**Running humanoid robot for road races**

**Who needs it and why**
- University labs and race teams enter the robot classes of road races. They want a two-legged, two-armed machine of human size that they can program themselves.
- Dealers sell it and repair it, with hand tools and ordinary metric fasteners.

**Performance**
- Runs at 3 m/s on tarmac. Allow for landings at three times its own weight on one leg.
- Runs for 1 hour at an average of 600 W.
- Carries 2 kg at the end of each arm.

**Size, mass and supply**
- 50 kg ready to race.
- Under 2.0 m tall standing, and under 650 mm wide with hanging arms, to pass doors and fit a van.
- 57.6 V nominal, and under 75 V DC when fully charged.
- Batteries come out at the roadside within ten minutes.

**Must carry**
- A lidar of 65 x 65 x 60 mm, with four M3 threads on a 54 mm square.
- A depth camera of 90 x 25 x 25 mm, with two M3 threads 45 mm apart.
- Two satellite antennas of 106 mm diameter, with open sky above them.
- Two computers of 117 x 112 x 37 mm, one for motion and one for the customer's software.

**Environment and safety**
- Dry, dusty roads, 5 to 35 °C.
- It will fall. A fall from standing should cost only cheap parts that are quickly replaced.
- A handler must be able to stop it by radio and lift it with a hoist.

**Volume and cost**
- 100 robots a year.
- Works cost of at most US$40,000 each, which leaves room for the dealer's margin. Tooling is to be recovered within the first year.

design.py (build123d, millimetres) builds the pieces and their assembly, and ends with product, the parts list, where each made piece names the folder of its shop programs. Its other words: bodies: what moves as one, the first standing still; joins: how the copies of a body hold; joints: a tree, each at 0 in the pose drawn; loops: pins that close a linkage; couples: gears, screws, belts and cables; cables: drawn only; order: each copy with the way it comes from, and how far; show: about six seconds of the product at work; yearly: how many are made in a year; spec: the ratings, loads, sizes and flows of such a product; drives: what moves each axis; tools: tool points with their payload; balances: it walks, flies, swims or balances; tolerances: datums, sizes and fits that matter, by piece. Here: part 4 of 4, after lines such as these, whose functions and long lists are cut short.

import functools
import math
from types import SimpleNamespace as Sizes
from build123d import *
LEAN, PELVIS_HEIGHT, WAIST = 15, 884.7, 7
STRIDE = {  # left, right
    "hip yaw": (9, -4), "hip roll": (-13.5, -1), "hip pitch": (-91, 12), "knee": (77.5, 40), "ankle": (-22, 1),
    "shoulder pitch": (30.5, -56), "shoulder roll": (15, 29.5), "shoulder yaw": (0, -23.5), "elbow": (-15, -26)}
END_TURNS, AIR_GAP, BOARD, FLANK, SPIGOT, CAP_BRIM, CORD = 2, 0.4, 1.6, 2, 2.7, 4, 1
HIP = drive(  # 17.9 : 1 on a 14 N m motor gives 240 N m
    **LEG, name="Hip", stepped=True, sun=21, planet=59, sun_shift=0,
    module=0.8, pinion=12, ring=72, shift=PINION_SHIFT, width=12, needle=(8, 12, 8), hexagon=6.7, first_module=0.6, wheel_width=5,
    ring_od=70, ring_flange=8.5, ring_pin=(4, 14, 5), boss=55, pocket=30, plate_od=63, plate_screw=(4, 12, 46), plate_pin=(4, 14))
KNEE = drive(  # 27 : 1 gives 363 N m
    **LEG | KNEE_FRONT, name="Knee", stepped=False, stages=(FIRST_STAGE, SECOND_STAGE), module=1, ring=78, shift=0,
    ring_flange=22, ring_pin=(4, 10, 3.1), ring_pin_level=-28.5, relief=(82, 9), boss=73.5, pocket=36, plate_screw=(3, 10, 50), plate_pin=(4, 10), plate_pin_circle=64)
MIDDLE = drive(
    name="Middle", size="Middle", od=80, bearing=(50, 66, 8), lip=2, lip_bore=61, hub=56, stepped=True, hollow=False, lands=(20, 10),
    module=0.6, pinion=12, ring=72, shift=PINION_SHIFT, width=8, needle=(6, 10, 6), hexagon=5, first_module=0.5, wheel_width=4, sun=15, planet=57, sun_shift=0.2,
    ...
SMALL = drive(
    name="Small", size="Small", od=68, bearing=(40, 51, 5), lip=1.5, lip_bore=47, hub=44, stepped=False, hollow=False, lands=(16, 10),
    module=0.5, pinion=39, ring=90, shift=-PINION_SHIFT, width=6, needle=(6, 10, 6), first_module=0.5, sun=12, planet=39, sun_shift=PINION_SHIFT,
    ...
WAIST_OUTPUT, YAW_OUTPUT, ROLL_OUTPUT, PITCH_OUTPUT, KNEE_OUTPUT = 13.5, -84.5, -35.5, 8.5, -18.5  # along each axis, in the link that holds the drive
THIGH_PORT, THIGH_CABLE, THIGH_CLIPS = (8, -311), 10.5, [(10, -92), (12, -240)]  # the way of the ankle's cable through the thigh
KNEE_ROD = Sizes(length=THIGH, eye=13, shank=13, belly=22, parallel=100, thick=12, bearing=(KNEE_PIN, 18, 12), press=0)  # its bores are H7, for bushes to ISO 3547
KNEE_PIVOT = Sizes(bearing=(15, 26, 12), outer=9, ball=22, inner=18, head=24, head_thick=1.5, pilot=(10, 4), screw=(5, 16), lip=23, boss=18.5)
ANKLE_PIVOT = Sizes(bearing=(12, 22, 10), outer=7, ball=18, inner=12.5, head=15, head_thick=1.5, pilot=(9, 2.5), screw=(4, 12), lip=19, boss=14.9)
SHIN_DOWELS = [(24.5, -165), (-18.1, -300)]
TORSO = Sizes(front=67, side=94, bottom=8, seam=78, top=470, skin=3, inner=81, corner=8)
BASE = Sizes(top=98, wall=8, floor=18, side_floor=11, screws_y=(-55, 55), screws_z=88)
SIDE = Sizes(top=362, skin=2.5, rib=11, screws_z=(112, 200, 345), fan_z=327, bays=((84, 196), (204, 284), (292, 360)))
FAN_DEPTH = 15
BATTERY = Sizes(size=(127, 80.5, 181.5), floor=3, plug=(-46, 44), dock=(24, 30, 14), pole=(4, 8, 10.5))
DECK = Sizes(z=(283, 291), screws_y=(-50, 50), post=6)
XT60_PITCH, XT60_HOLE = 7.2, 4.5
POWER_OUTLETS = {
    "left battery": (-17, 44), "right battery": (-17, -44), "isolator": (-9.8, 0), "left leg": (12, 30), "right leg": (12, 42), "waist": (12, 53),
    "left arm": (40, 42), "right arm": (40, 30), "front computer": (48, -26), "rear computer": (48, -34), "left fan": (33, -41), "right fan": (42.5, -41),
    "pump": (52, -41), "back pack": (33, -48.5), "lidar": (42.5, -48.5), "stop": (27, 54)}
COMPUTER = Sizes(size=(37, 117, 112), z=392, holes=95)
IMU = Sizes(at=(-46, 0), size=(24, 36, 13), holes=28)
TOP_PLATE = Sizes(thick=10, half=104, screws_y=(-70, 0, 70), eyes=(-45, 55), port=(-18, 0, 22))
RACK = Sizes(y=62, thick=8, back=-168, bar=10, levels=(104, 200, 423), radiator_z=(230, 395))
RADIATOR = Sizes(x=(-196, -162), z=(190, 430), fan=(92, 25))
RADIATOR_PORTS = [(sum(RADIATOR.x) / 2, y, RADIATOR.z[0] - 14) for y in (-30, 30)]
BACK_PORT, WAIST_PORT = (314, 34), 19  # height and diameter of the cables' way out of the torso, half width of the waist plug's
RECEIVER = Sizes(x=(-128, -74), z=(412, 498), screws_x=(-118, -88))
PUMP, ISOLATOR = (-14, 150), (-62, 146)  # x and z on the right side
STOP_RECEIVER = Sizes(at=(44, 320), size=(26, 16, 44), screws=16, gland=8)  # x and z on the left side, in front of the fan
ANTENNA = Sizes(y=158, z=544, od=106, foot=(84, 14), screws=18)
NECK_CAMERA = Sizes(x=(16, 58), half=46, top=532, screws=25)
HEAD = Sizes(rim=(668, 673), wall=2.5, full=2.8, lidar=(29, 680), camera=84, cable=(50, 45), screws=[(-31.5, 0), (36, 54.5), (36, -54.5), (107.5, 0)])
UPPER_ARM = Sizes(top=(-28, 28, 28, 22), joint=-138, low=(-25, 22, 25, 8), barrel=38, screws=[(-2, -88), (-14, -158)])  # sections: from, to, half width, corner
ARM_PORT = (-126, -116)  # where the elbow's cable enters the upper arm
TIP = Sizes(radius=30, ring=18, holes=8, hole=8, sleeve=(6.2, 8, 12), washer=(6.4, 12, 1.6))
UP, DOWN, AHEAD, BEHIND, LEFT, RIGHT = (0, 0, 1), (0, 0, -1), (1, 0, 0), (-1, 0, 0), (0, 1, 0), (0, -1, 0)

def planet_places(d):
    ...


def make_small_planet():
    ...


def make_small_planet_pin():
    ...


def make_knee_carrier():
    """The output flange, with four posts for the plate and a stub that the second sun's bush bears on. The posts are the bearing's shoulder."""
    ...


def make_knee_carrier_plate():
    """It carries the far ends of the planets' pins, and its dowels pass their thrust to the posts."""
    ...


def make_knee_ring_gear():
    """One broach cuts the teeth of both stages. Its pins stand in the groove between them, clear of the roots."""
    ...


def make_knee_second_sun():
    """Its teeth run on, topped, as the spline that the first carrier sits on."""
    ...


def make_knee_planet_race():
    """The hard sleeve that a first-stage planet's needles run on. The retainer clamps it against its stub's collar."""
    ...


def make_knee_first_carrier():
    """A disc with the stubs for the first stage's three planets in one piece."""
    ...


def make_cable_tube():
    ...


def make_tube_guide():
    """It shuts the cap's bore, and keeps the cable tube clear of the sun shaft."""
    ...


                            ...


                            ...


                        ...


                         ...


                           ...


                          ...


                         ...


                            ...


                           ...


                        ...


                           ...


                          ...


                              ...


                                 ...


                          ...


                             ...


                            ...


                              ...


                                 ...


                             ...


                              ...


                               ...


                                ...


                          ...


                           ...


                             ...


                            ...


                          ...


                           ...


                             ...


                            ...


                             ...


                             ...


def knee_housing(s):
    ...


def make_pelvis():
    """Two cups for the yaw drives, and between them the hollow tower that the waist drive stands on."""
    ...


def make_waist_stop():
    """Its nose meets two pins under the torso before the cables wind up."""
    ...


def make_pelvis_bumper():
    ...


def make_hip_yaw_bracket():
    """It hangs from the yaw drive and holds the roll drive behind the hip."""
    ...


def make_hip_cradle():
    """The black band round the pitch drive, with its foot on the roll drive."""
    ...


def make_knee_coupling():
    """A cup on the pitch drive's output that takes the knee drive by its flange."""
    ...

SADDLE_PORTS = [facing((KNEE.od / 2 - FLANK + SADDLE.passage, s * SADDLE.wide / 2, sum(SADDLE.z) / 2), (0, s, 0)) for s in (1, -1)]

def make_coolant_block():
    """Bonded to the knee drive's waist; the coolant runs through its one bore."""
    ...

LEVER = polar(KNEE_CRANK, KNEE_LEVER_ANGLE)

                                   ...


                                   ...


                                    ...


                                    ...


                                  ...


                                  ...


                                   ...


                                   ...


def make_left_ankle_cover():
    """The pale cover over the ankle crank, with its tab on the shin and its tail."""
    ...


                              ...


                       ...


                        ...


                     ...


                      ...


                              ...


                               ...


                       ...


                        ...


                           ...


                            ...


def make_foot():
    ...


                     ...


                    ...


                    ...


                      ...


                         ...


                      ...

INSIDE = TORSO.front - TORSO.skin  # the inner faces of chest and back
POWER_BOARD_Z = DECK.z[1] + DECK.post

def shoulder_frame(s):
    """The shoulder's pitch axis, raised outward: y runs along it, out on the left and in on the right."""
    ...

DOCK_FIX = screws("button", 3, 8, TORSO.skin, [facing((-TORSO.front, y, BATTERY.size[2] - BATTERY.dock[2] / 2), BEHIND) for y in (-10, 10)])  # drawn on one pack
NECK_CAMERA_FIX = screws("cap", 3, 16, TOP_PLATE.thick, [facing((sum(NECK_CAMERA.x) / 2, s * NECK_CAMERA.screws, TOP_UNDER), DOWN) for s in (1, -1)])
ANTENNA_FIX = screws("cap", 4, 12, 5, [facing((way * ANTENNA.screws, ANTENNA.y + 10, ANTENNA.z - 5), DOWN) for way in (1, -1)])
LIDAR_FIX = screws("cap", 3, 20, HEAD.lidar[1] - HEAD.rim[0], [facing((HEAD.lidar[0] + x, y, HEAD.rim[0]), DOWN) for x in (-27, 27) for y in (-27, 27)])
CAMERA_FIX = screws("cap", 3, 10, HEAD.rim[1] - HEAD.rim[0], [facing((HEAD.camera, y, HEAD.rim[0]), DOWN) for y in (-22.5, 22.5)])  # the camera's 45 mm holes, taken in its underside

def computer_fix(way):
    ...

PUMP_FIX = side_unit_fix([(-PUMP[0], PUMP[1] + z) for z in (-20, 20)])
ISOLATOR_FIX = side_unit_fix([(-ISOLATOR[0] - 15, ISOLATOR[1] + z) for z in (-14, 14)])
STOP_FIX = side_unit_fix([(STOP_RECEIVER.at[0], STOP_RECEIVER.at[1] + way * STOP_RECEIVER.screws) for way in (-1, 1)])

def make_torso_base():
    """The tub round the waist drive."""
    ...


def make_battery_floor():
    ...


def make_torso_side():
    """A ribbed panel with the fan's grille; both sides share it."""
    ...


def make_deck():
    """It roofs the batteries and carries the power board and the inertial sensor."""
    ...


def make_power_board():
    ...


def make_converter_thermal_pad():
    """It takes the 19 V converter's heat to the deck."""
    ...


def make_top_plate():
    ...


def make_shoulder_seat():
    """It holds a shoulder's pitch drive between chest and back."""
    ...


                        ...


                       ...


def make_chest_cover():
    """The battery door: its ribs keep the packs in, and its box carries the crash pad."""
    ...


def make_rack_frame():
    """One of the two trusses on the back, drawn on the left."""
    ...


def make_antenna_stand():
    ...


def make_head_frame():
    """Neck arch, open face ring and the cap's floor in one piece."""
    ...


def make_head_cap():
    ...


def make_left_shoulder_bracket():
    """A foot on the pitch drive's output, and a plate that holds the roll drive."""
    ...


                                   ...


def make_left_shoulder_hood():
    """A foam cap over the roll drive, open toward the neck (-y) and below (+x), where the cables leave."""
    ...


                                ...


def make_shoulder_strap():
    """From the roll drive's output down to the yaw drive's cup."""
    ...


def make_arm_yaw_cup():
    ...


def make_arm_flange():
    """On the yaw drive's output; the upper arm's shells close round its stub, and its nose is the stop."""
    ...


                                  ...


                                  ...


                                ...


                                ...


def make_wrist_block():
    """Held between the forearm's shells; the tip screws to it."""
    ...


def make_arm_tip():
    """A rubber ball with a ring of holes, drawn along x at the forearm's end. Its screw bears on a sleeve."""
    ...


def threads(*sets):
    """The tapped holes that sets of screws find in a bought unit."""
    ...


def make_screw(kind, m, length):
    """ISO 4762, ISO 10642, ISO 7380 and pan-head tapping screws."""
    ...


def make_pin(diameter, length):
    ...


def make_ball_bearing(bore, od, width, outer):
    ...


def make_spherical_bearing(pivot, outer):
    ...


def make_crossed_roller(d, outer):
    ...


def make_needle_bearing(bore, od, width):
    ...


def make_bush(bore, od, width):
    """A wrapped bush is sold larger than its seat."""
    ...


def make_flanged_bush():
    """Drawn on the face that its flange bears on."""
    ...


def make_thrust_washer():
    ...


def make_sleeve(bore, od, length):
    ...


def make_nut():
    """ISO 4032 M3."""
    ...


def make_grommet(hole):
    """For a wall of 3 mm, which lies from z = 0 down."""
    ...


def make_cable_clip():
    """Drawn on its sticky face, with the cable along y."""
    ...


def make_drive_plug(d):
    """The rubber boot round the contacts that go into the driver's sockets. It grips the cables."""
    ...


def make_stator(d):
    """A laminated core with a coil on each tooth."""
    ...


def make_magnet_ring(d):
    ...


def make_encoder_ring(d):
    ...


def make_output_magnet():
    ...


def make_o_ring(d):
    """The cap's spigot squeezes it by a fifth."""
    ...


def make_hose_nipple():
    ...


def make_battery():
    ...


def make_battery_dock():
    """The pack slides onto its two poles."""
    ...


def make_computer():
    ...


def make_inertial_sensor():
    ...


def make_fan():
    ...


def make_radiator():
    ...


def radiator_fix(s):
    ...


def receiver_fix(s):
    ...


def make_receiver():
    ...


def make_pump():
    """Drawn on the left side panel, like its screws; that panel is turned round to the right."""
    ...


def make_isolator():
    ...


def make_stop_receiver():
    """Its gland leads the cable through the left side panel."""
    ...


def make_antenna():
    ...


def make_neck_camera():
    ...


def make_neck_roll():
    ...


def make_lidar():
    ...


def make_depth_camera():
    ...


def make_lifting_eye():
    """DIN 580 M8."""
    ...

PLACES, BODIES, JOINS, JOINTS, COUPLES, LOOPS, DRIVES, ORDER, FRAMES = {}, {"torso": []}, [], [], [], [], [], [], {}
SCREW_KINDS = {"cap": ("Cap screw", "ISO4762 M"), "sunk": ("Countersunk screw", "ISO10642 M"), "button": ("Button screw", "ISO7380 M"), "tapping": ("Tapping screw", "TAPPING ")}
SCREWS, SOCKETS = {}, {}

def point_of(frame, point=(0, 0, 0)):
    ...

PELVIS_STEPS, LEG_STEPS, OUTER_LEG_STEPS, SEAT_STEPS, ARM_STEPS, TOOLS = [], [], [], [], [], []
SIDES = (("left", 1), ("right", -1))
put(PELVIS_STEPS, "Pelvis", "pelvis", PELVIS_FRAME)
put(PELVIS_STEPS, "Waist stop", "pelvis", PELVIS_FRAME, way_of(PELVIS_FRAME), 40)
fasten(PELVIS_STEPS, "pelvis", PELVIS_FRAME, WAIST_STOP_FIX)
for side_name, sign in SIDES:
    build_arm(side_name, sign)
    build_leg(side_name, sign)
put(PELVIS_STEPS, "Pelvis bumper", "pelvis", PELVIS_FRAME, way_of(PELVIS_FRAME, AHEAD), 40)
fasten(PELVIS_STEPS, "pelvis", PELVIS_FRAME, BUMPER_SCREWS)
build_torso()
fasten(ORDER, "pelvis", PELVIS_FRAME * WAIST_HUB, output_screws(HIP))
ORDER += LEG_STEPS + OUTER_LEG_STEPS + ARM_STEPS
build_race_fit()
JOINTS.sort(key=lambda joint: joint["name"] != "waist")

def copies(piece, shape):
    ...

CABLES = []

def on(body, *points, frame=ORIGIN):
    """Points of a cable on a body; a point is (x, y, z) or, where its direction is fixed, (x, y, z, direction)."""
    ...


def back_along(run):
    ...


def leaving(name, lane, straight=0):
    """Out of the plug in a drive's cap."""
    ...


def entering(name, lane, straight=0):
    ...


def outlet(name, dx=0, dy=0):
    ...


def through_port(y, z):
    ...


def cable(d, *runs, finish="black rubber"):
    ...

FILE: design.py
def wire_torso():
    torso = functools.partial(on, "torso")
    bottom, face = COMPUTER.z - COMPUTER.size[2] / 2, INSIDE - COMPUTER.size[0]
    for side, s in SIDES:
        for way, finish in ((1, "red rubber"), (-1, "black rubber")):
            dock = Vector(BATTERY.plug[0], s * TORSO.inner / 2 + way * BATTERY.pole[2], POWER_BOARD_Z + BOARD)
            pin = Vector(*POWER_OUTLETS[f"{side} battery"], dock.Z) + (way * XT60_PITCH / 2, 0, 0)
            arch = (dock + pin) / 2 + (0, 0, (pin - dock).length / 2)
            cable(4, torso((dock.X, dock.Y, BASE.top + BATTERY.floor + BATTERY.size[2], UP), (*dock, UP), tuple(arch), (*pin, DOWN)), finish=finish)
        cable(3, torso((-26, s * (ANTENNA.y - 32), ANTENNA.z, DOWN), (-40, s * 122, 507), (-76, s * 103, 484), (RECEIVER.x[1] - 14, s * (RACK.y + 12), RECEIVER.z[1] - 18, (0, -s, 0))))
    fan = TORSO.side - SIDE.skin - FAN_DEPTH
    cable(2, outlet("left fan"), torso((27, -30, 323), (18, 10, 331), (19, 50, 313), (18, fan, 304, LEFT)))
    cable(2, outlet("right fan"), torso((37, -48, 316), (22, -61, 311), (18, -fan, 304, RIGHT)))
    cable(3, outlet("front computer"), torso((48, -22, bottom, UP)))
    cable(3, outlet("rear computer"), torso((33, -33, 323), (-29, -30, 313), (-46, -30, bottom, UP)))
    cable(3, outlet("stop"), torso((37, 72, 314), (STOP_RECEIVER.at[0], TORSO.side - SIDE.skin - 1.5, STOP_RECEIVER.at[1], LEFT)))
    for k, limb in enumerate(("left leg", "right leg", "waist", "left arm", "right arm")):
        x, y = POWER_OUTLETS[limb]
        cable(2, outlet(limb, 5), torso((x + 5 + (22 if k < 3 else 6), y - 8, bottom, UP)))
    cable(3, torso((IMU.at[0], IMU.at[1] + 10, DECK.z[1] + 8, LEFT), (-48, 26, 308), (-52, 28, bottom, UP)))
    cable(3, torso((face, 30, 442, BEHIND), (-face, 30, 442, BEHIND)))
    cable(5, outlet("waist"), torso((6, 41, 326), (-14, 16, 329), (-45, 2, 311)), through_port(0, -8), torso((-110, 0, 277), (-108, 0, 150), (-89, 0, 102)), entering("waist", 0))
    cable(4, outlet("isolator", -XT60_PITCH / 2), torso((-26, -2, 317)), through_port(-4, -1),
          torso((-104, -21, 299), (-101, -67, 251), (-76, -98, 205), (ISOLATOR[0] - 5, -TORSO.side - 10, ISOLATOR[1] + 22, DOWN)), finish="red rubber")
    cable(4, outlet("isolator", XT60_PITCH / 2), torso((-23, -3, 322)), through_port(-6, 5),
          torso((-109, -23, 306), (-114, -70, 259), (-72, -101, 207), (ISOLATOR[0] + 3, -TORSO.side - 10, ISOLATOR[1] + 22, DOWN)), finish="red rubber")
    cable(2.5, outlet("pump"), torso((37, -41, 328), (-20, -23, 331)), through_port(-5, 11), torso((-100, -27, 317), (-95, -72, 274), (-37, -109, 218), (PUMP[0] + 6, -TORSO.side - 12, PUMP[1] + 27, DOWN)))
    cable(3, outlet("back pack", dy=-1.5), torso((21, -40, 326), (-24, -10, 331)), through_port(0, 11), torso((-99, 4, 349), (-100, 10, RECEIVER.z[0], UP)))
    cable(3, outlet("back pack", dy=1.5), torso((24, -35, 318), (-16, -2, 325)), through_port(1, 4), torso((-99, 16, 340), (-113, 38, 387), (RADIATOR.x[1] + RADIATOR.fan[1], 42, 398, BEHIND)))
    cable(3, torso((-32, 12, bottom, DOWN), (-42, 9, 321)), through_port(6, 10), torso((-97, 15, 346), (-90, 26, RECEIVER.z[0], UP)))  # the receiver's data

    # to the head: the cameras' USB cables, and the lidar's, whose supply joins it at the rear computer
    port, (x, y) = TOP_PLATE.port[0], HEAD.cable
    cable(3, torso((-face, -6, 412, AHEAD), (-6, -3, 430), (port + 4, 0, TORSO.top, UP), (-6, 0, 492), (NECK_CAMERA.x[0], 0, 500, AHEAD)))
    cable(3, outlet("lidar"), torso((23, -48, 324), (2, -23, 361), (-face, 6, 392, BEHIND)))
    for s, start, end in ((1, (-face, 10, 412, AHEAD), (x, 32.5, 686, RIGHT)), (-1, (face, -14, 412, BEHIND), (HEAD.camera - 12.5, 4 - y, 687, AHEAD))):
        cable(3, torso(start, (-7, s * 8, 429), (port - 1, s * 4.5, TORSO.top, UP), (-12, s * 15, 511), (10, s * 27, 532), (42, s * 37, 543), (73, s * 45, 570), (74, s * 48, 611), (55, s * 45, 650),
                       (x, s * y, HEAD.rim[1], UP), end))


def wire_leg(side, s):
    yaw_link, roll_link, thigh, shin = (f"{side} {link}" for link in ("hip yaw link", "hip roll link", "thigh", "shin"))
    inside = on("torso", (1, 23, 319), (-30, 15, 322)) if s > 0 else on("torso", (5, 24, 328), (-17, -3, 330), (-42, -11, 319))
    service_loop = on("torso", (-90, s * 5, 189), (-77, s * 32, 153), (-75, s * 56, 184), (-92, s * 37, 222), (-110, s * 9, 174))  # it pays out as the waist turns
    cable(5, outlet(f"{side} leg", -2, -3), inside, through_port(s * 11, -1), on("torso", (-104, s * 14, 285)), service_loop,
          on("torso", (-87, s * 23, 34)), on("pelvis", (-85, s * 62, -3)), entering(f"{side} hip yaw", s))
    cable(5, leaving(f"{side} hip yaw", -s), on("pelvis", (-88, s * 77, -36), (-109, s * 55, -76)), on(yaw_link, (-116, -s * 76, 61), (-111, -s * 89, 17)), entering(f"{side} hip roll", s))
    cable(5, leaving(f"{side} hip roll", -s), on(yaw_link, (-91, -s * 79, 2), (-63, -s * 80, 2)), on(roll_link, (-71, -s * 65, 5)), entering(f"{side} hip pitch", s))

    # the ankle's cable passes the hollow pitch and knee drives, runs down the thigh beside the rod, and leaves it above the knee; it is threaded before it gets its plug
    cap, x, z = PITCH_OUTPUT - HIP.length, *THIGH_PORT
    cable(4, leaving(f"{side} hip pitch", -s), on(roll_link, (-76, s * cap, -27), (-51, s * (cap - 9), -45), (-26, s * (cap - 15), -33), (-8, s * (cap - 19), -11), (0, s * cap, 0, (0, s, 0))),
          on(thigh, (0, -s * 6, 0, (0, s, 0)), (0, s * THIGH_CABLE, -17, DOWN), *[(a, s * THIGH_CABLE, b, DOWN) for a, b in THIGH_CLIPS], (x + 2, s * 11, z + 28), (x, s * 19, z), (x + 5, s * 42, z - 45)),
          on(shin, (10, s * 56, -8)), entering(f"{side} ankle", 0, 14))


def wire_arm(side, s):
    pitch_link, roll_link, upper = (f"{side} {link}" for link in ("shoulder pitch link", "shoulder roll link", "upper arm"))
    seat_point = functools.partial(on, "torso", frame=shoulder_frame(s))
    inside = on("torso", (29, 43, 327), (15, 53, 349), (4, 73, 364)) if s > 0 else on("torso", (31, 17, 325), (14, -25, 348), (9, -63, 362))
    cable(4, outlet(f"{side} arm", -2), inside, seat_point((-6 * s, -s * MIDDLE.length, 5 - SMALL.od / 2, (0, s, 0))))
    cable(4, leaving(f"{side} shoulder pitch", -s, 8), seat_point((1, -s * 46, -68), (-13, -s * 10, -86)), on(pitch_link, (-32, s * 28, -97)), entering(f"{side} shoulder roll", -s, 18))
    cable(4, leaving(f"{side} shoulder roll", s, 18), on(pitch_link, (-42, s * 69, -94)), on(roll_link, (-79, s * 33, -79), (-90, s * 11, -90), (-67, s * 4, -104)), entering(f"{side} shoulder yaw", s))
    x, z = UPPER_ARM.low[0], sum(ARM_PORT) / 2
    cable(4, leaving(f"{side} shoulder yaw", -s), on(roll_link, (-72, -s * 2, -109)), on(upper, (-95, 0, -33), (-70, -4, z + 13), (x + 3, -4.5, z, AHEAD), (0, -10, z - 11)), entering(f"{side} elbow", 0))


def plumb_knees():
    # the hoses have slack for running, and are taken off for moves that use the whole range of waist and hips
    # each hose end has a spring clip, which isn't drawn
    torso, pelvis, right, left = (functools.partial(on, body) for body in ("torso", "pelvis", "right thigh", "left thigh"))
    hose, (x, y) = functools.partial(cable, 6, finish="#e88cc0 rubber"), (PUMP[0] - 12, -TORSO.side - 8)

    def nipple(side, s, way):
        """Out of the coolant block's front (1) or rear (-1) nipple."""
        return on(f"{side} thigh", (0, 0, 12, UP), frame=knee_housing(s) * SADDLE_PORTS[s * way > 0])

    def hip_loop(inside):
        return pelvis((-100, -64, -40 - inside), (-152 + inside, -101, -81 - inside), (-176 + inside, -128, -135), (-165 + inside, -144, -182))

    def under_hips(lower):
        return pelvis((79, 0, -249 - lower), (98, 60, -236 - lower))

    hose(torso((x, y, PUMP[1] - 36, DOWN), (-55, y - 5, 76), (-77, -78, 44), (-82, -55, 3)), hip_loop(0),
         right((-152, 58, -72), (-92, 52, -66), (-30, 40, -81), (23, 36, -104), (50, 41, -94), (51, 52, -70)), back_along(nipple("right", -1, 1)))
    # the hose between the knee drives joins their rear nipples, so either leg may lead
    hose(nipple("right", -1, -1), right((-50, 68, -62), (-50, 92, -70), (-26, 110, -76), (25, 136, -69)), under_hips(0), back_along(nipple("left", 1, -1)))
    hose(nipple("left", 1, 1), left((75, -85, -58)), pelvis((86, 40, -100), (49, 0, -107), (-41, -18, -100), (-82, -29, -60)), torso((-76, -6, 20), (-92, -8, 103), (-154, -28, 127), (*RADIATOR_PORTS[0], UP)))
    hose(torso((*RADIATOR_PORTS[1], DOWN), (-156, 13, 133), (-121, -30, 160), (-111, -68, 237), (-59, y - 3, 250), (x, y, PUMP[1] + 36, DOWN)))
    for side, s, inside, way in (
            ("right", -1, torso((15, 29, 338), (-2, -5, 338), (-39, -10, 312)), hip_loop(7) + right((-140, 66, -70), (-82, 74, -92), (-22, 85, -98))),
            ("left", 1, torso((-3, 28, 318), (-40, 12, 313)), pelvis((-97, 6, -36), (-123, 4, -130), (-92, 0, -215), (0, -13, -243)) + under_hips(7) + left((-31, -106, -102)))):
        cable(5, outlet(f"{side} leg", -2, 3), inside, through_port(s * 7, -7), torso((-107, s * 6, 278), (-82, s * 15, 130), (-73, s * 24 - 14, 14)), way, entering(f"{side} knee", 0, 10))


wire_torso()
for side_name, sign in SIDES:
    wire_leg(side_name, sign)
    wire_arm(side_name, sign)
plumb_knees()

GAIT = {
    "hip pitch": (-91, -64, -43, -14, 12, 4, -42, -80), "knee": (77.5, 76, 86, 73, 40, 96, 116, 110), "ankle": (-22, -30, -50, -49, 1, 15, -5, -18)}
PHASES = len(GAIT["knee"])


def running(k):
    move = {"waist": round(WAIST * (math.cos(2 * math.pi * k / PHASES) - 1), 1)}
    for side, s in SIDES:
        phase = (k + PHASES // 2 * (s < 0)) % PHASES
        swing = (1 - math.cos(2 * math.pi * phase / PHASES)) / 2
        for kind, (start, end) in STRIDE.items():
            angle = GAIT[kind][phase] if kind in GAIT else start + (end - start) * swing
            move[f"{side} {kind}"] = round(angle - STRIDE[kind][s < 0], 1)
    return {"move": move, "seconds": 0.19, "steady": True}


SHOW = [running(k + 1) for k in range(4 * PHASES)]


if __name__ == "__main__":
    assembly = Compound(children=[
        *copies("Ankle bearing inner ring", make_spherical_bearing(ANKLE_PIVOT, False)),  # Ankle bearing inner ring
        *copies("Ankle bearing outer ring", make_spherical_bearing(ANKLE_PIVOT, True)),  # Ankle bearing outer ring
        *copies("Ankle crank", make_ankle_crank()),  # Ankle crank
        *copies("Ankle rod", make_ankle_rod()),  # Ankle rod
        *copies("Ankle rod retainer", make_ankle_rod_retainer()),  # Ankle rod retainer
        *copies("Ankle shaft", make_ankle_shaft()),  # Ankle shaft
        *copies("Ankle shaft cap", make_ankle_shaft_cap()),  # Ankle shaft cap
        *copies("Antenna stand", make_antenna_stand()),  # Antenna stand
        *copies("Arm drive plug", make_drive_plug(SMALL)),  # Arm drive plug
        *copies("Arm driver board", make_arm_driver_board()),  # Arm driver board
        *copies("Arm flange", make_arm_flange()),  # Arm flange
        *copies("Arm thermal pad", make_arm_thermal_pad()),  # Arm thermal pad
        *copies("Arm tip", make_arm_tip()),  # Arm tip
        *copies("Arm yaw cup", make_arm_yaw_cup()),  # Arm yaw cup
        *copies("Back grommet", make_grommet(BACK_PORT[1])),  # Back grommet
        *copies("Back plate", make_back_plate()),  # Back plate
        *copies("Battery", make_battery()),  # Battery
        *copies("Battery dock", make_battery_dock()),  # Battery dock
        *copies("Battery floor", make_battery_floor()),  # Battery floor
        *copies("Cable clip", make_cable_clip()),  # Cable clip
        *copies("Cable tube", make_cable_tube()),  # Cable tube
        *copies("Chest cover", make_chest_cover()),  # Chest cover
        *copies("Chest pad", make_chest_pad()),  # Chest pad
        *copies("Chest plate", make_chest_plate()),  # Chest plate
        *copies("Computer", make_computer()),  # Computer
        *copies("Converter thermal pad", make_converter_thermal_pad()),  # Converter thermal pad
        *copies("Coolant block", make_coolant_block()),  # Coolant block
        *copies("Coolant pump", make_pump()),  # Coolant pump
        *copies("Deck", make_deck()),  # Deck
        *copies("Depth camera", make_depth_camera()),  # Depth camera
        *copies("Elbow pad", make_elbow_pad()),  # Elbow pad
        *copies("Fan", make_fan()),  # Fan
        *copies("Fan nut", make_nut()),  # Fan nut
        *copies("Foot", make_foot()),  # Foot
        *copies("Forearm cover shell", make_forearm_cover_shell()),  # Forearm cover shell
        *copies("Forearm drive shell", make_forearm_drive_shell()),  # Forearm drive shell
        *copies("Head cap", make_head_cap()),  # Head cap
        *copies("Head frame", make_head_frame()),  # Head frame
        *copies("Heel pad", make_heel_pad()),  # Heel pad
        *copies("Hip cradle", make_hip_cradle()),  # Hip cradle
        *copies("Hip housing", make_hip_housing()),  # Hip housing
        *copies("Hip housing black", make_hip_housing()),  # Hip housing black
        *copies("Hip pad", make_hip_pad()),  # Hip pad
        *copies("Hip planet wheel", make_hip_planet_wheel()),  # Hip planet wheel
        *copies("Hip rotor hub", make_hip_rotor_hub()),  # Hip rotor hub
        *copies("Hip sun shaft", make_hip_sun_shaft()),  # Hip sun shaft
        *copies("Hip yaw bracket", make_hip_yaw_bracket()),  # Hip yaw bracket
        *copies("Hose nipple", make_hose_nipple()),  # Hose nipple
        *copies("Inertial sensor", make_inertial_sensor()),  # Inertial sensor
        *copies("Isolator plug", make_isolator()),  # Isolator plug
        *copies("Knee bearing inner ring", make_spherical_bearing(KNEE_PIVOT, False)),  # Knee bearing inner ring
        *copies("Knee bearing outer ring", make_spherical_bearing(KNEE_PIVOT, True)),  # Knee bearing outer ring
        *copies("Knee carrier", make_knee_carrier()),  # Knee carrier
        *copies("Knee carrier plate", make_knee_carrier_plate()),  # Knee carrier plate
        *copies("Knee coupling", make_knee_coupling()),  # Knee coupling
        *copies("Knee crank", make_knee_crank()),  # Knee crank
        *copies("Knee first carrier", make_knee_first_carrier()),  # Knee first carrier
        *copies("Knee housing", make_knee_housing()),  # Knee housing
        *copies("Knee output bearing inner ring", make_crossed_roller(KNEE, False)),  # Knee output bearing inner ring
        *copies("Knee output bearing outer ring", make_crossed_roller(KNEE, True)),  # Knee output bearing outer ring
        *copies("Knee planet race", make_knee_planet_race()),  # Knee planet race
        *copies("Knee planet retainer", make_ankle_rod_retainer()),  # Knee planet retainer
        *copies("Knee planet wheel", make_knee_planet_wheel()),  # Knee planet wheel
        *copies("Knee ring gear", make_knee_ring_gear()),  # Knee ring gear
        *copies("Knee rod", make_knee_rod()),  # Knee rod
        *copies("Knee rod bush", make_bush(*KNEE_ROD.bearing)),  # Knee rod bush
        *copies("Knee rod retainer", make_knee_rod_retainer()),  # Knee rod retainer
        *copies("Knee rotor hub", make_knee_rotor_hub()),  # Knee rotor hub
        *copies("Knee second planet", make_knee_second_planet()),  # Knee second planet
        *copies("Knee second sun", make_knee_second_sun()),  # Knee second sun
        *copies("Knee shaft", make_knee_shaft()),  # Knee shaft
        *copies("Knee shaft cap", make_knee_shaft_cap()),  # Knee shaft cap
        *copies("Knee sun shaft", make_knee_sun_shaft()),  # Knee sun shaft
        *copies("Left ankle cover", make_left_ankle_cover()),  # Left ankle cover
        *copies("Left inner shin shell", make_left_inner_shin_shell()),  # Left inner shin shell
        *copies("Left inner thigh shell", make_left_inner_thigh_shell()),  # Left inner thigh shell
        *copies("Left outer shin shell", make_left_outer_shin_shell()),  # Left outer shin shell
        *copies("Left outer thigh shell", make_left_outer_thigh_shell()),  # Left outer thigh shell
        *copies("Left shoulder bracket", make_left_shoulder_bracket()),  # Left shoulder bracket
        *copies("Left shoulder hood", make_left_shoulder_hood()),  # Left shoulder hood
        *copies("Leg O-ring", make_o_ring(HIP)),  # Leg O-ring
        *copies("Leg carrier", make_leg_carrier()),  # Leg carrier
        *copies("Leg carrier plate", make_leg_carrier_plate()),  # Leg carrier plate
        *copies("Leg drive plug", make_drive_plug(HIP)),  # Leg drive plug
        *copies("Leg driver board", make_leg_driver_board()),  # Leg driver board
        *copies("Leg encoder ring", make_encoder_ring(HIP)),  # Leg encoder ring
        *copies("Leg output bearing inner ring", make_crossed_roller(HIP, False)),  # Leg output bearing inner ring
        *copies("Leg output bearing outer ring", make_crossed_roller(HIP, True)),  # Leg output bearing outer ring
        *copies("Leg planet pinion", make_leg_planet_pinion()),  # Leg planet pinion
        *copies("Leg rear cap", make_leg_rear_cap()),  # Leg rear cap
        *copies("Leg rear cap black", make_leg_rear_cap()),  # Leg rear cap black
        *copies("Leg ring gear", make_leg_ring_gear()),  # Leg ring gear
        *copies("Leg rotor", make_magnet_ring(HIP)),  # Leg rotor
        *copies("Leg rotor bearing inner ring", make_ball_bearing(*HIP.rotor_bearing, False)),  # Leg rotor bearing inner ring
        *copies("Leg rotor bearing outer ring", make_ball_bearing(*HIP.rotor_bearing, True)),  # Leg rotor bearing outer ring
        *copies("Leg stator", make_stator(HIP)),  # Leg stator
        *copies("Leg thermal pad", make_leg_thermal_pad()),  # Leg thermal pad
        *copies("Lidar", make_lidar()),  # Lidar
        *copies("Lifting eye", make_lifting_eye()),  # Lifting eye
        *copies("Middle O-ring", make_o_ring(MIDDLE)),  # Middle O-ring
        *copies("Middle carrier", make_middle_carrier()),  # Middle carrier
        *copies("Middle carrier plate", make_middle_carrier_plate()),  # Middle carrier plate
        *copies("Middle encoder ring", make_encoder_ring(MIDDLE)),  # Middle encoder ring
        *copies("Middle housing", make_middle_housing()),  # Middle housing
        *copies("Middle housing black", make_middle_housing()),  # Middle housing black
        *copies("Middle output bearing inner ring", make_crossed_roller(MIDDLE, False)),  # Middle output bearing inner ring
        *copies("Middle output bearing outer ring", make_crossed_roller(MIDDLE, True)),  # Middle output bearing outer ring
        *copies("Middle planet pinion", make_middle_planet_pinion()),  # Middle planet pinion
        *copies("Middle planet wheel", make_middle_planet_wheel()),  # Middle planet wheel
        *copies("Middle rear cap", make_middle_rear_cap()),  # Middle rear cap
        *copies("Middle rear cap black", make_middle_rear_cap()),  # Middle rear cap black
        *copies("Middle ring gear", make_middle_ring_gear()),  # Middle ring gear
        *copies("Middle rotor", make_magnet_ring(MIDDLE)),  # Middle rotor
        *copies("Middle rotor bearing inner ring", make_ball_bearing(*MIDDLE.rotor_bearing, False)),  # Middle rotor bearing inner ring
        *copies("Middle rotor bearing outer ring", make_ball_bearing(*MIDDLE.rotor_bearing, True)),  # Middle rotor bearing outer ring
        *copies("Middle rotor hub", make_middle_rotor_hub()),  # Middle rotor hub
        *copies("Middle stator", make_stator(MIDDLE)),  # Middle stator
        *copies("Middle sun shaft", make_middle_sun_shaft()),  # Middle sun shaft
        *copies("Neck camera", make_neck_camera()),  # Neck camera
        *copies("Neck grommet", make_grommet(TOP_PLATE.port[2])),  # Neck grommet
        *copies("Neck roll", make_neck_roll()),  # Neck roll
        *copies("Output encoder magnet", make_output_magnet()),  # Output encoder magnet
        *copies("Pelvis", make_pelvis()),  # Pelvis
        *copies("Pelvis bumper", make_pelvis_bumper()),  # Pelvis bumper
        *copies("Planet thrust washer", make_thrust_washer()),  # Planet thrust washer
        *copies("Power board", make_power_board()),  # Power board
        *copies("Rack frame", make_rack_frame()),  # Rack frame
        *copies("Radiator", make_radiator()),  # Radiator
        *copies("Right ankle cover", make_right_ankle_cover()),  # Right ankle cover
        *copies("Right inner shin shell", make_right_inner_shin_shell()),  # Right inner shin shell
        *copies("Right inner thigh shell", make_right_inner_thigh_shell()),  # Right inner thigh shell
        *copies("Right outer shin shell", make_right_outer_shin_shell()),  # Right outer shin shell

        *copies("Right outer thigh shell", make_right_outer_thigh_shell()),  # Right outer thigh shell
        *copies("Right shoulder bracket", make_right_shoulder_bracket()),  # Right shoulder bracket
        *copies("Right shoulder hood", make_right_shoulder_hood()),  # Right shoulder hood
        *copies("Satellite antenna", make_antenna()),  # Satellite antenna
        *copies("Satellite receiver", make_receiver()),  # Satellite receiver
        *copies("Shoulder pad", make_shoulder_pad()),  # Shoulder pad
        *copies("Shoulder seat", make_shoulder_seat()),  # Shoulder seat
        *copies("Shoulder strap", make_shoulder_strap()),  # Shoulder strap
        *copies("Small O-ring", make_o_ring(SMALL)),  # Small O-ring
        *copies("Small carrier", make_small_carrier()),  # Small carrier
        *copies("Small encoder ring", make_encoder_ring(SMALL)),  # Small encoder ring
        *copies("Small housing black", make_small_housing()),  # Small housing black
        *copies("Small output bearing inner ring", make_crossed_roller(SMALL, False)),  # Small output bearing inner ring
        *copies("Small output bearing outer ring", make_crossed_roller(SMALL, True)),  # Small output bearing outer ring
        *copies("Small planet", make_small_planet()),  # Small planet
        *copies("Small planet pin", make_small_planet_pin()),  # Small planet pin
        *copies("Small rear cap black", make_small_rear_cap()),  # Small rear cap black
        *copies("Small ring gear", make_small_ring_gear()),  # Small ring gear
        *copies("Small rotor", make_magnet_ring(SMALL)),  # Small rotor
        *copies("Small rotor bearing inner ring", make_ball_bearing(*SMALL.rotor_bearing, False)),  # Small rotor bearing inner ring
        *copies("Small rotor bearing outer ring", make_ball_bearing(*SMALL.rotor_bearing, True)),  # Small rotor bearing outer ring
        *copies("Small rotor hub", make_small_rotor_hub()),  # Small rotor hub
        *copies("Small stator", make_stator(SMALL)),  # Small stator
        *copies("Small sun shaft", make_small_sun_shaft()),  # Small sun shaft
        *copies("Stop receiver", make_stop_receiver()),  # Stop receiver
        *copies("Sun bush", make_flanged_bush()),  # Sun bush
        *copies("Tip sleeve", make_sleeve(*TIP.sleeve)),  # Tip sleeve
        *copies("Tip washer", make_sleeve(*TIP.washer)),  # Tip washer
        *copies("Toe pad", make_toe_pad()),  # Toe pad
        *copies("Top plate", make_top_plate()),  # Top plate
        *copies("Torso base", make_torso_base()),  # Torso base
        *copies("Torso side", make_torso_side()),  # Torso side
        *copies("Tube guide", make_tube_guide()),  # Tube guide
        *copies("Upper arm cover shell", make_upper_arm_cover_shell()),  # Upper arm cover shell
        *copies("Upper arm drive shell", make_upper_arm_drive_shell()),  # Upper arm drive shell
        *copies("Waist stop", make_waist_stop()),  # Waist stop
        *copies("Wrist block", make_wrist_block()),  # Wrist block
        *copies("Button screw M3x12, thread lock", make_screw("button", 3, 12)),  # Button screw M3x12, thread lock
        *copies("Button screw M3x20, thread lock", make_screw("button", 3, 20)),  # Button screw M3x20, thread lock
        *copies("Button screw M3x8, thread lock", make_screw("button", 3, 8)),  # Button screw M3x8, thread lock
        *copies("Button screw M4x12, thread lock", make_screw("button", 4, 12)),  # Button screw M4x12, thread lock
        *copies("Button screw M4x16, thread lock", make_screw("button", 4, 16)),  # Button screw M4x16, thread lock
        *copies("Button screw M4x20, thread lock", make_screw("button", 4, 20)),  # Button screw M4x20, thread lock
        *copies("Cap screw M2.5x8, thread lock", make_screw("cap", 2.5, 8)),  # Cap screw M2.5x8, thread lock
        *copies("Cap screw M2x5, thread lock", make_screw("cap", 2, 5)),  # Cap screw M2x5, thread lock
        *copies("Cap screw M3x10, thread lock", make_screw("cap", 3, 10)),  # Cap screw M3x10, thread lock
        *copies("Cap screw M3x16, thread lock", make_screw("cap", 3, 16)),  # Cap screw M3x16, thread lock
        *copies("Cap screw M3x20, thread lock", make_screw("cap", 3, 20)),  # Cap screw M3x20, thread lock
        *copies("Cap screw M3x8, thread lock", make_screw("cap", 3, 8)),  # Cap screw M3x8, thread lock
        *copies("Cap screw M4x12, thread lock", make_screw("cap", 4, 12)),  # Cap screw M4x12, thread lock
        *copies("Cap screw M4x16, thread lock", make_screw("cap", 4, 16)),  # Cap screw M4x16, thread lock
        *copies("Cap screw M4x20, thread lock", make_screw("cap", 4, 20)),  # Cap screw M4x20, thread lock
        *copies("Cap screw M6x16, thread lock", make_screw("cap", 6, 16)),  # Cap screw M6x16, thread lock
        *copies("Cap screw M6x25, thread lock", make_screw("cap", 6, 25)),  # Cap screw M6x25, thread lock
        *copies("Countersunk screw M3x10, thread lock", make_screw("sunk", 3, 10)),  # Countersunk screw M3x10, thread lock
        *copies("Countersunk screw M3x12, thread lock", make_screw("sunk", 3, 12)),  # Countersunk screw M3x12, thread lock
        *copies("Countersunk screw M3x30, thread lock", make_screw("sunk", 3, 30)),  # Countersunk screw M3x30, thread lock
        *copies("Countersunk screw M3x8, thread lock", make_screw("sunk", 3, 8)),  # Countersunk screw M3x8, thread lock
        *copies("Countersunk screw M4x12, thread lock", make_screw("sunk", 4, 12)),  # Countersunk screw M4x12, thread lock
        *copies("Countersunk screw M4x14, thread lock", make_screw("sunk", 4, 14)),  # Countersunk screw M4x14, thread lock
        *copies("Countersunk screw M5x12, thread lock", make_screw("sunk", 5, 12)),  # Countersunk screw M5x12, thread lock
        *copies("Countersunk screw M5x16, thread lock", make_screw("sunk", 5, 16)),  # Countersunk screw M5x16, thread lock
        *copies("Countersunk screw M6x20, thread lock", make_screw("sunk", 6, 20)),  # Countersunk screw M6x20, thread lock
        *copies("Dowel 3x12", make_pin(3, 12)),  # Dowel 3x12
        *copies("Hardened pin 10x16", make_pin(10, 16)),  # Hardened pin 10x16
        *copies("Hardened pin 10x22", make_pin(10, 22)),  # Hardened pin 10x22
        *copies("Hardened pin 16x28", make_pin(16, 28)),  # Hardened pin 16x28
        *copies("Hardened pin 3x8", make_pin(3, 8)),  # Hardened pin 3x8
        *copies("Hardened pin 4x10", make_pin(4, 10)),  # Hardened pin 4x10
        *copies("Hardened pin 4x14", make_pin(4, 14)),  # Hardened pin 4x14
        *copies("Hardened pin 4x8", make_pin(4, 8)),  # Hardened pin 4x8
        *copies("Hardened pin 6x12", make_pin(6, 12)),  # Hardened pin 6x12
        *copies("Hardened pin 8x24", make_pin(8, 24)),  # Hardened pin 8x24
        *copies("Needle bearing 10x14x10", make_needle_bearing(10, 14, 10)),  # Needle bearing 10x14x10
        *copies("Needle bearing 10x14x8", make_needle_bearing(10, 14, 8)),  # Needle bearing 10x14x8
        *copies("Needle bearing 6x10x6", make_needle_bearing(6, 10, 6)),  # Needle bearing 6x10x6
        *copies("Needle bearing 8x12x8", make_needle_bearing(8, 12, 8)),  # Needle bearing 8x12x8
        *copies("Tapping screw 2.9x13", make_screw("tapping", 2.9, 13)),  # Tapping screw 2.9x13
    ])


def made(material, finish, *names, folder=None):
    return {name: {"folder": folder or name.removesuffix(" black").lower().replace(" ", "_"), "material": material, "finish": finish} for name in names}


def bought(name, finish, grams=None, **more):
    return {"bought": name, "finish": finish, **({"grams": grams} if grams else {}), **more}


def two_rings(piece, name, grams=None, finish="steel"):
    return {f"{piece} {ring_name} ring": bought(name, finish, grams and round(grams * share)) for ring_name, share in (("outer", 0.55), ("inner", 0.45))}


def motor(size, name, stator_grams, rotor_grams):
    return {f"{size} stator": bought(name, "copper", stator_grams), f"{size} rotor": bought(name, "nickel", rotor_grams)}


STRONG, STRUCTURAL, SHEET = "aluminium 7075-T6", "aluminium 6061-T6", "aluminium 5052-H32"
BLACK, SILVER, GEAR_STEEL = "#1b1c20 anodised aluminium", "aluminium", "case-hardening steel 16MnCr5"
PIECES = {
    **made(STRONG, SILVER, "Hip housing", "Knee housing", "Middle housing", "Leg rear cap", "Middle rear cap", "Leg carrier", "Knee carrier", "Middle carrier", "Small carrier",
           "Leg carrier plate", "Knee carrier plate", "Middle carrier plate", "Hip rotor hub", "Knee rotor hub", "Middle rotor hub", "Small rotor hub", "Knee coupling", "Knee rod"),
    **made(STRONG, BLACK, "Hip housing black", "Middle housing black", "Small housing black", "Leg rear cap black", "Middle rear cap black", "Small rear cap black",
           "Pelvis", "Waist stop", "Hip yaw bracket", "Hip cradle", "Foot", "Shoulder strap", "Left shoulder bracket", "Right shoulder bracket",
           *[f"{side} {half} {link} shell" for side in ("Left", "Right") for half in ("outer", "inner") for link in ("thigh", "shin")]),
    **made(STRUCTURAL, BLACK, "Torso base", "Torso side", "Deck", "Top plate", "Shoulder seat", "Arm yaw cup", "Arm flange"),
    **made(STRUCTURAL, "#3c4049 anodised aluminium", "Upper arm drive shell", "Forearm drive shell"),
    **made("PA12", "#3c4049 paint", "Upper arm cover shell", "Forearm cover shell"),
    **made(STRUCTURAL, SILVER, "Left ankle cover", "Right ankle cover", "Coolant block", "Wrist block"),
    **made(SHEET, BLACK, "Chest plate", "Back plate", "Battery floor", "Rack frame"),
    **made(GEAR_STEEL, "steel", "Leg planet pinion", "Middle planet pinion", "Hip planet wheel", "Knee planet wheel", "Middle planet wheel", "Small planet", "Small planet pin",
           "Hip sun shaft", "Knee sun shaft", "Middle sun shaft", "Small sun shaft", "Leg ring gear", "Middle ring gear", "Knee ring gear", "Knee second planet", "Knee second sun"),
    **made("alloy steel 42CrMo4", "steel", "Small ring gear", "Knee crank", "Ankle crank", "Knee first carrier"),
    **made("bearing steel 100Cr6", "steel", "Knee planet race"),
    **made("alloy steel 42CrMo4", "blackened steel", "Knee shaft", "Ankle shaft", "Ankle shaft cap", "Ankle rod"),
    **made("brass C360", "brass", "Tube guide"),
    **made("stainless steel 303", "stainless steel", "Knee shaft cap", "Knee rod retainer", "Ankle rod retainer"),
    **made("stainless steel 303", "stainless steel", "Knee planet retainer", folder="ankle_rod_retainer"),
    **made("stainless steel 304", "stainless steel", "Cable tube"),
    **made("PA12", "black plastic", "Pelvis bumper", "Chest cover", "Antenna stand"),
    **made("PA12", "#4a505c paint", "Head frame", "Head cap"),
    **made("rubber EPDM", "#c4dc50 rubber", "Heel pad"),
    **made("rubber EPDM", "black rubber", "Toe pad"),
    **made("rubber EPDM", "#34373e rubber", "Arm tip"),
    **made("foam", "#222428 foam", "Hip pad", "Left shoulder hood", "Right shoulder hood"),
    **made("foam", "#55555c foam", "Elbow pad", "Shoulder pad", "Chest pad"),
    **made("silicone", "#8fa0b8 rubber", "Leg thermal pad", "Arm thermal pad", "Converter thermal pad"),
    **made("FR4", "green", "Leg driver board", "Arm driver board", "Power board"),
    **motor("Leg", "frameless brushless motor 94 x 21, inner rotor, 67 V, 14 N m peak, with thermistor", 350, 145),
    **motor("Middle", "frameless brushless motor 70 x 13, inner rotor, 67 V, 3.5 N m peak, with thermistor", 165, 42),
    **motor("Small", "frameless brushless motor 58 x 12, inner rotor, 67 V, 2.2 N m peak, with thermistor", 100, 32),
    **two_rings("Leg output bearing", "full-complement crossed roller bearing CRBS708 V UU 70x86x8, sealed", 110),
    **two_rings("Knee output bearing", "crossed roller bearing SX011814 70x90x10", 170),
    **two_rings("Middle output bearing", "crossed roller bearing RA5008 UU 50x66x8, sealed", 80),
    **two_rings("Small output bearing", "crossed roller bearing CRBT405 40x51x5", 24),
    **two_rings("Leg rotor bearing", "ball bearing 698-2RS 8x19x6", 7),
    **two_rings("Middle rotor bearing", "BEARING 686"),
    **two_rings("Small rotor bearing", "BEARING 685"),
    **two_rings("Knee bearing", "spherical plain bearing GE15 C 15x26x12", 25, "blackened steel"),
    **two_rings("Ankle bearing", "spherical plain bearing GE12 C 12x22x10", 15, "blackened steel"),
    **{f"{d.size} encoder ring": bought(f"magnetic encoder ring {d.rotor[1]} x {d.encoder} x 2", "dark grey plastic", grams) for d, grams in ((HIP, 7), (MIDDLE, 7), (SMALL, 3))},
    **{f"{d.size} O-ring": bought(f"O-ring {d.stator} x {CORD} FKM", "black rubber", 1, material="rubber FKM") for d in (HIP, MIDDLE, SMALL)},
    "Output encoder magnet": bought("output encoder magnet, ring 16 x 5 x 8", "nickel", 11),
    **{f"{size} drive plug": bought("cable plug, XT30 and RS-485, in a rubber boot", "black rubber", grams, material="rubber EPDM") for size, grams in (("Leg", 7), ("Arm", 5))},
    "Back grommet": bought("rubber grommet 30 x 34 x 3", "black rubber", 2, material="rubber EPDM"),
    "Neck grommet": bought("rubber grommet 18 x 22 x 3", "black rubber", 1, material="rubber EPDM"),
    "Cable clip": bought("self-adhesive cable clip for 4 mm", "black plastic", 0.5),
    "Tip sleeve": bought("distance sleeve 8 x 6.2 x 12", "zinc steel", 2),
    "Tip washer": {"bought": "ISO7089 M6"},
    "Fan nut": {"bought": "ISO4032 M3"},
    "Needle bearing 6x10x6": bought("needle bearing HK0606 6x10x6", "steel", 1.5),
    "Needle bearing 8x12x8": bought("full-complement needle bearing HN0808 8x12x8", "steel", 3),
    "Needle bearing 10x14x8": bought("needle bearing HK1008 10x14x8", "steel", 3.3),
    "Needle bearing 10x14x10": bought("full-complement needle bearing HN1010 10x14x10", "steel", 4.6),
    "Planet thrust washer": bought("shim washer DIN 988 10x16x0.3", "steel", 0.3),
    "Sun bush": bought("flanged plastic plain bush GFM-0506-035 5x6x3.5", "dark grey plastic", 0.1),
    "Knee rod bush": bought("plain bush ISO 3547 16x18x12, steel with PTFE", "steel", 5),
    **{name: {"bought": "ISO2338 " + name.split()[1]} for name in PLACES if name.startswith("Dowel")},
    **{name: bought("hardened dowel pin ISO 8734 " + name.split()[2], "steel") for name in PLACES if name.startswith("Hardened pin")},
    **{name: bought(f"{SCREW_KINDS[s.kind][1]}{s.m:g}x{s.length:g}", "blackened steel") for name, s in SCREWS.items()},
    "Hose nipple": bought("hose nipple M5 for 4 mm bore", "nickel", 3, threads=[{"male": True, "d": 5, "pitch": 0.8, "from": [0, 0, 0], "to": [0, 0, -5]}]),
    "Lifting eye": bought("eye bolt DIN 580 M8", "zinc steel", 50, threads=[{"male": True, "d": 8, "pitch": 1.25, "from": [0, 0, 0], "to": [0, 0, -13]}]),
    "Battery": bought("lithium-ion battery 16S 57.6 V 7.5 Ah 432 Wh with protection board and thermistor", "black plastic", 2600),
    "Battery dock": bought("blind-mate battery connector 60 A", "black plastic", 20, threads=threads(DOCK_FIX)),
    "Computer": bought("embedded computer, Core i7, 19 V 45 W, with fan and RS-485", "dark grey paint", 520, threads=threads(computer_fix(1))),
    "Inertial sensor": bought("inertial measurement unit 5 V", "red paint", 20),
    "Fan": bought("fan 60 x 15, 19 V 2 W", "black plastic", 35),
    "Radiator": bought("radiator with reservoir and two 92 mm fans 19 V 3 W", "#26282e paint", 700, threads=threads(radiator_fix(1), radiator_fix(-1))),
    "Coolant pump": bought("coolant pump 19 V 10 W", "black plastic", 190, threads=threads(PUMP_FIX)),
    "Isolator plug": bought("battery isolator plug 120 A with holder", "#f08440 plastic", 45, threads=threads(ISOLATOR_FIX)),
    "Stop receiver": bought("radio stop receiver 5 V with aerial inside, contact opens on stop and on lost signal", "black plastic", 25, threads=threads(STOP_FIX)),
    "Satellite receiver": bought("RTK satellite receiver 19 V 4 W", "black paint", 380, threads=threads(receiver_fix(1), receiver_fix(-1))),
    "Satellite antenna": bought("GNSS antenna 106 mm", "white plastic", 130, threads=threads(ANTENNA_FIX)),
    "Neck camera": bought("stereo camera 5 V 3 W", "#2a2a2e paint", 180, threads=threads(NECK_CAMERA_FIX)),
    "Neck roll": bought("foam grip tube 32 x 12 x 130", "#222428 foam", 8, material="foam"),
    "Lidar": bought("360 degree lidar 65 x 65 x 60, 19 V 7 W", "#20242c paint", 265, threads=threads(LIDAR_FIX)),
    "Depth camera": bought("depth camera 90 x 25 x 25, USB", "aluminium", 72, threads=threads(CAMERA_FIX)),
}


def positions(zone, points):
    return {"general": "ISO 2768-mK", "features": [{"at": list(point), "position": zone} for point in points]}


# Bores that must lie in line across two pieces are held to close positions, and gauged.
SHIN_BORES = [(*LEVER, 10), *[(x, z, 3) for x, z in SHIN_DOWELS]]
TOLERANCES = {
    **{f"{side.title()} {half} shin shell": positions(0.06, [(x, s * way * y, z) for x, z, y in SHIN_BORES]) for side, s in SIDES for half, way in (("outer", 1), ("inner", -1))},
    **{piece: positions(0.025, [point_of(place, (0, 0, z)) for place in planet_places(d)])
       for d in (HIP, KNEE, MIDDLE) for piece, z in ((f"{d.output_size} carrier", d.flange + 2), (f"{d.output_size} carrier plate", d.plate + 2))},
    # the pin holes of a carrier and its plate, and of a housing and its ring gear's soft flange, are reamed through both
    "together": [*[[f"{d.output_size} carrier", f"{d.output_size} carrier plate"] for d in (HIP, KNEE, MIDDLE)],
                 *[[name, f"{d.output_size} ring gear"] for d in (HIP, KNEE, MIDDLE) for name in PIECES if name.startswith(f"{d.name} housing")]]}

product = {
    "name": "Running humanoid robot",
    "yearly": 100,
    "pieces": PIECES,
    "bodies": BODIES,
    # glue is retaining compound in the drives, heat-conducting epoxy under the coolant blocks and contact adhesive under the soles;
    # the output bearings' rings and the planet wheels are wetted with retaining compound before they are pressed;
    # foam, thermal pads and cable clips are self-adhesive, and peel off
    "joins": JOINS,
    # each range is its axis's own; where limbs would meet each other or the head, the controller stops short
    "joints": JOINTS,
    "loops": LOOPS,
    "couples": COUPLES,
    "drives": DRIVES,
    "tools": TOOLS,
    "balances": True,
    "order": ORDER,
    "tolerances": TOLERANCES,
    "cables": CABLES,
    "show": SHOW,
    "spec": {"grams": 50000, "volts": 57.6, "watts": 600, "run_hours": 1},
}
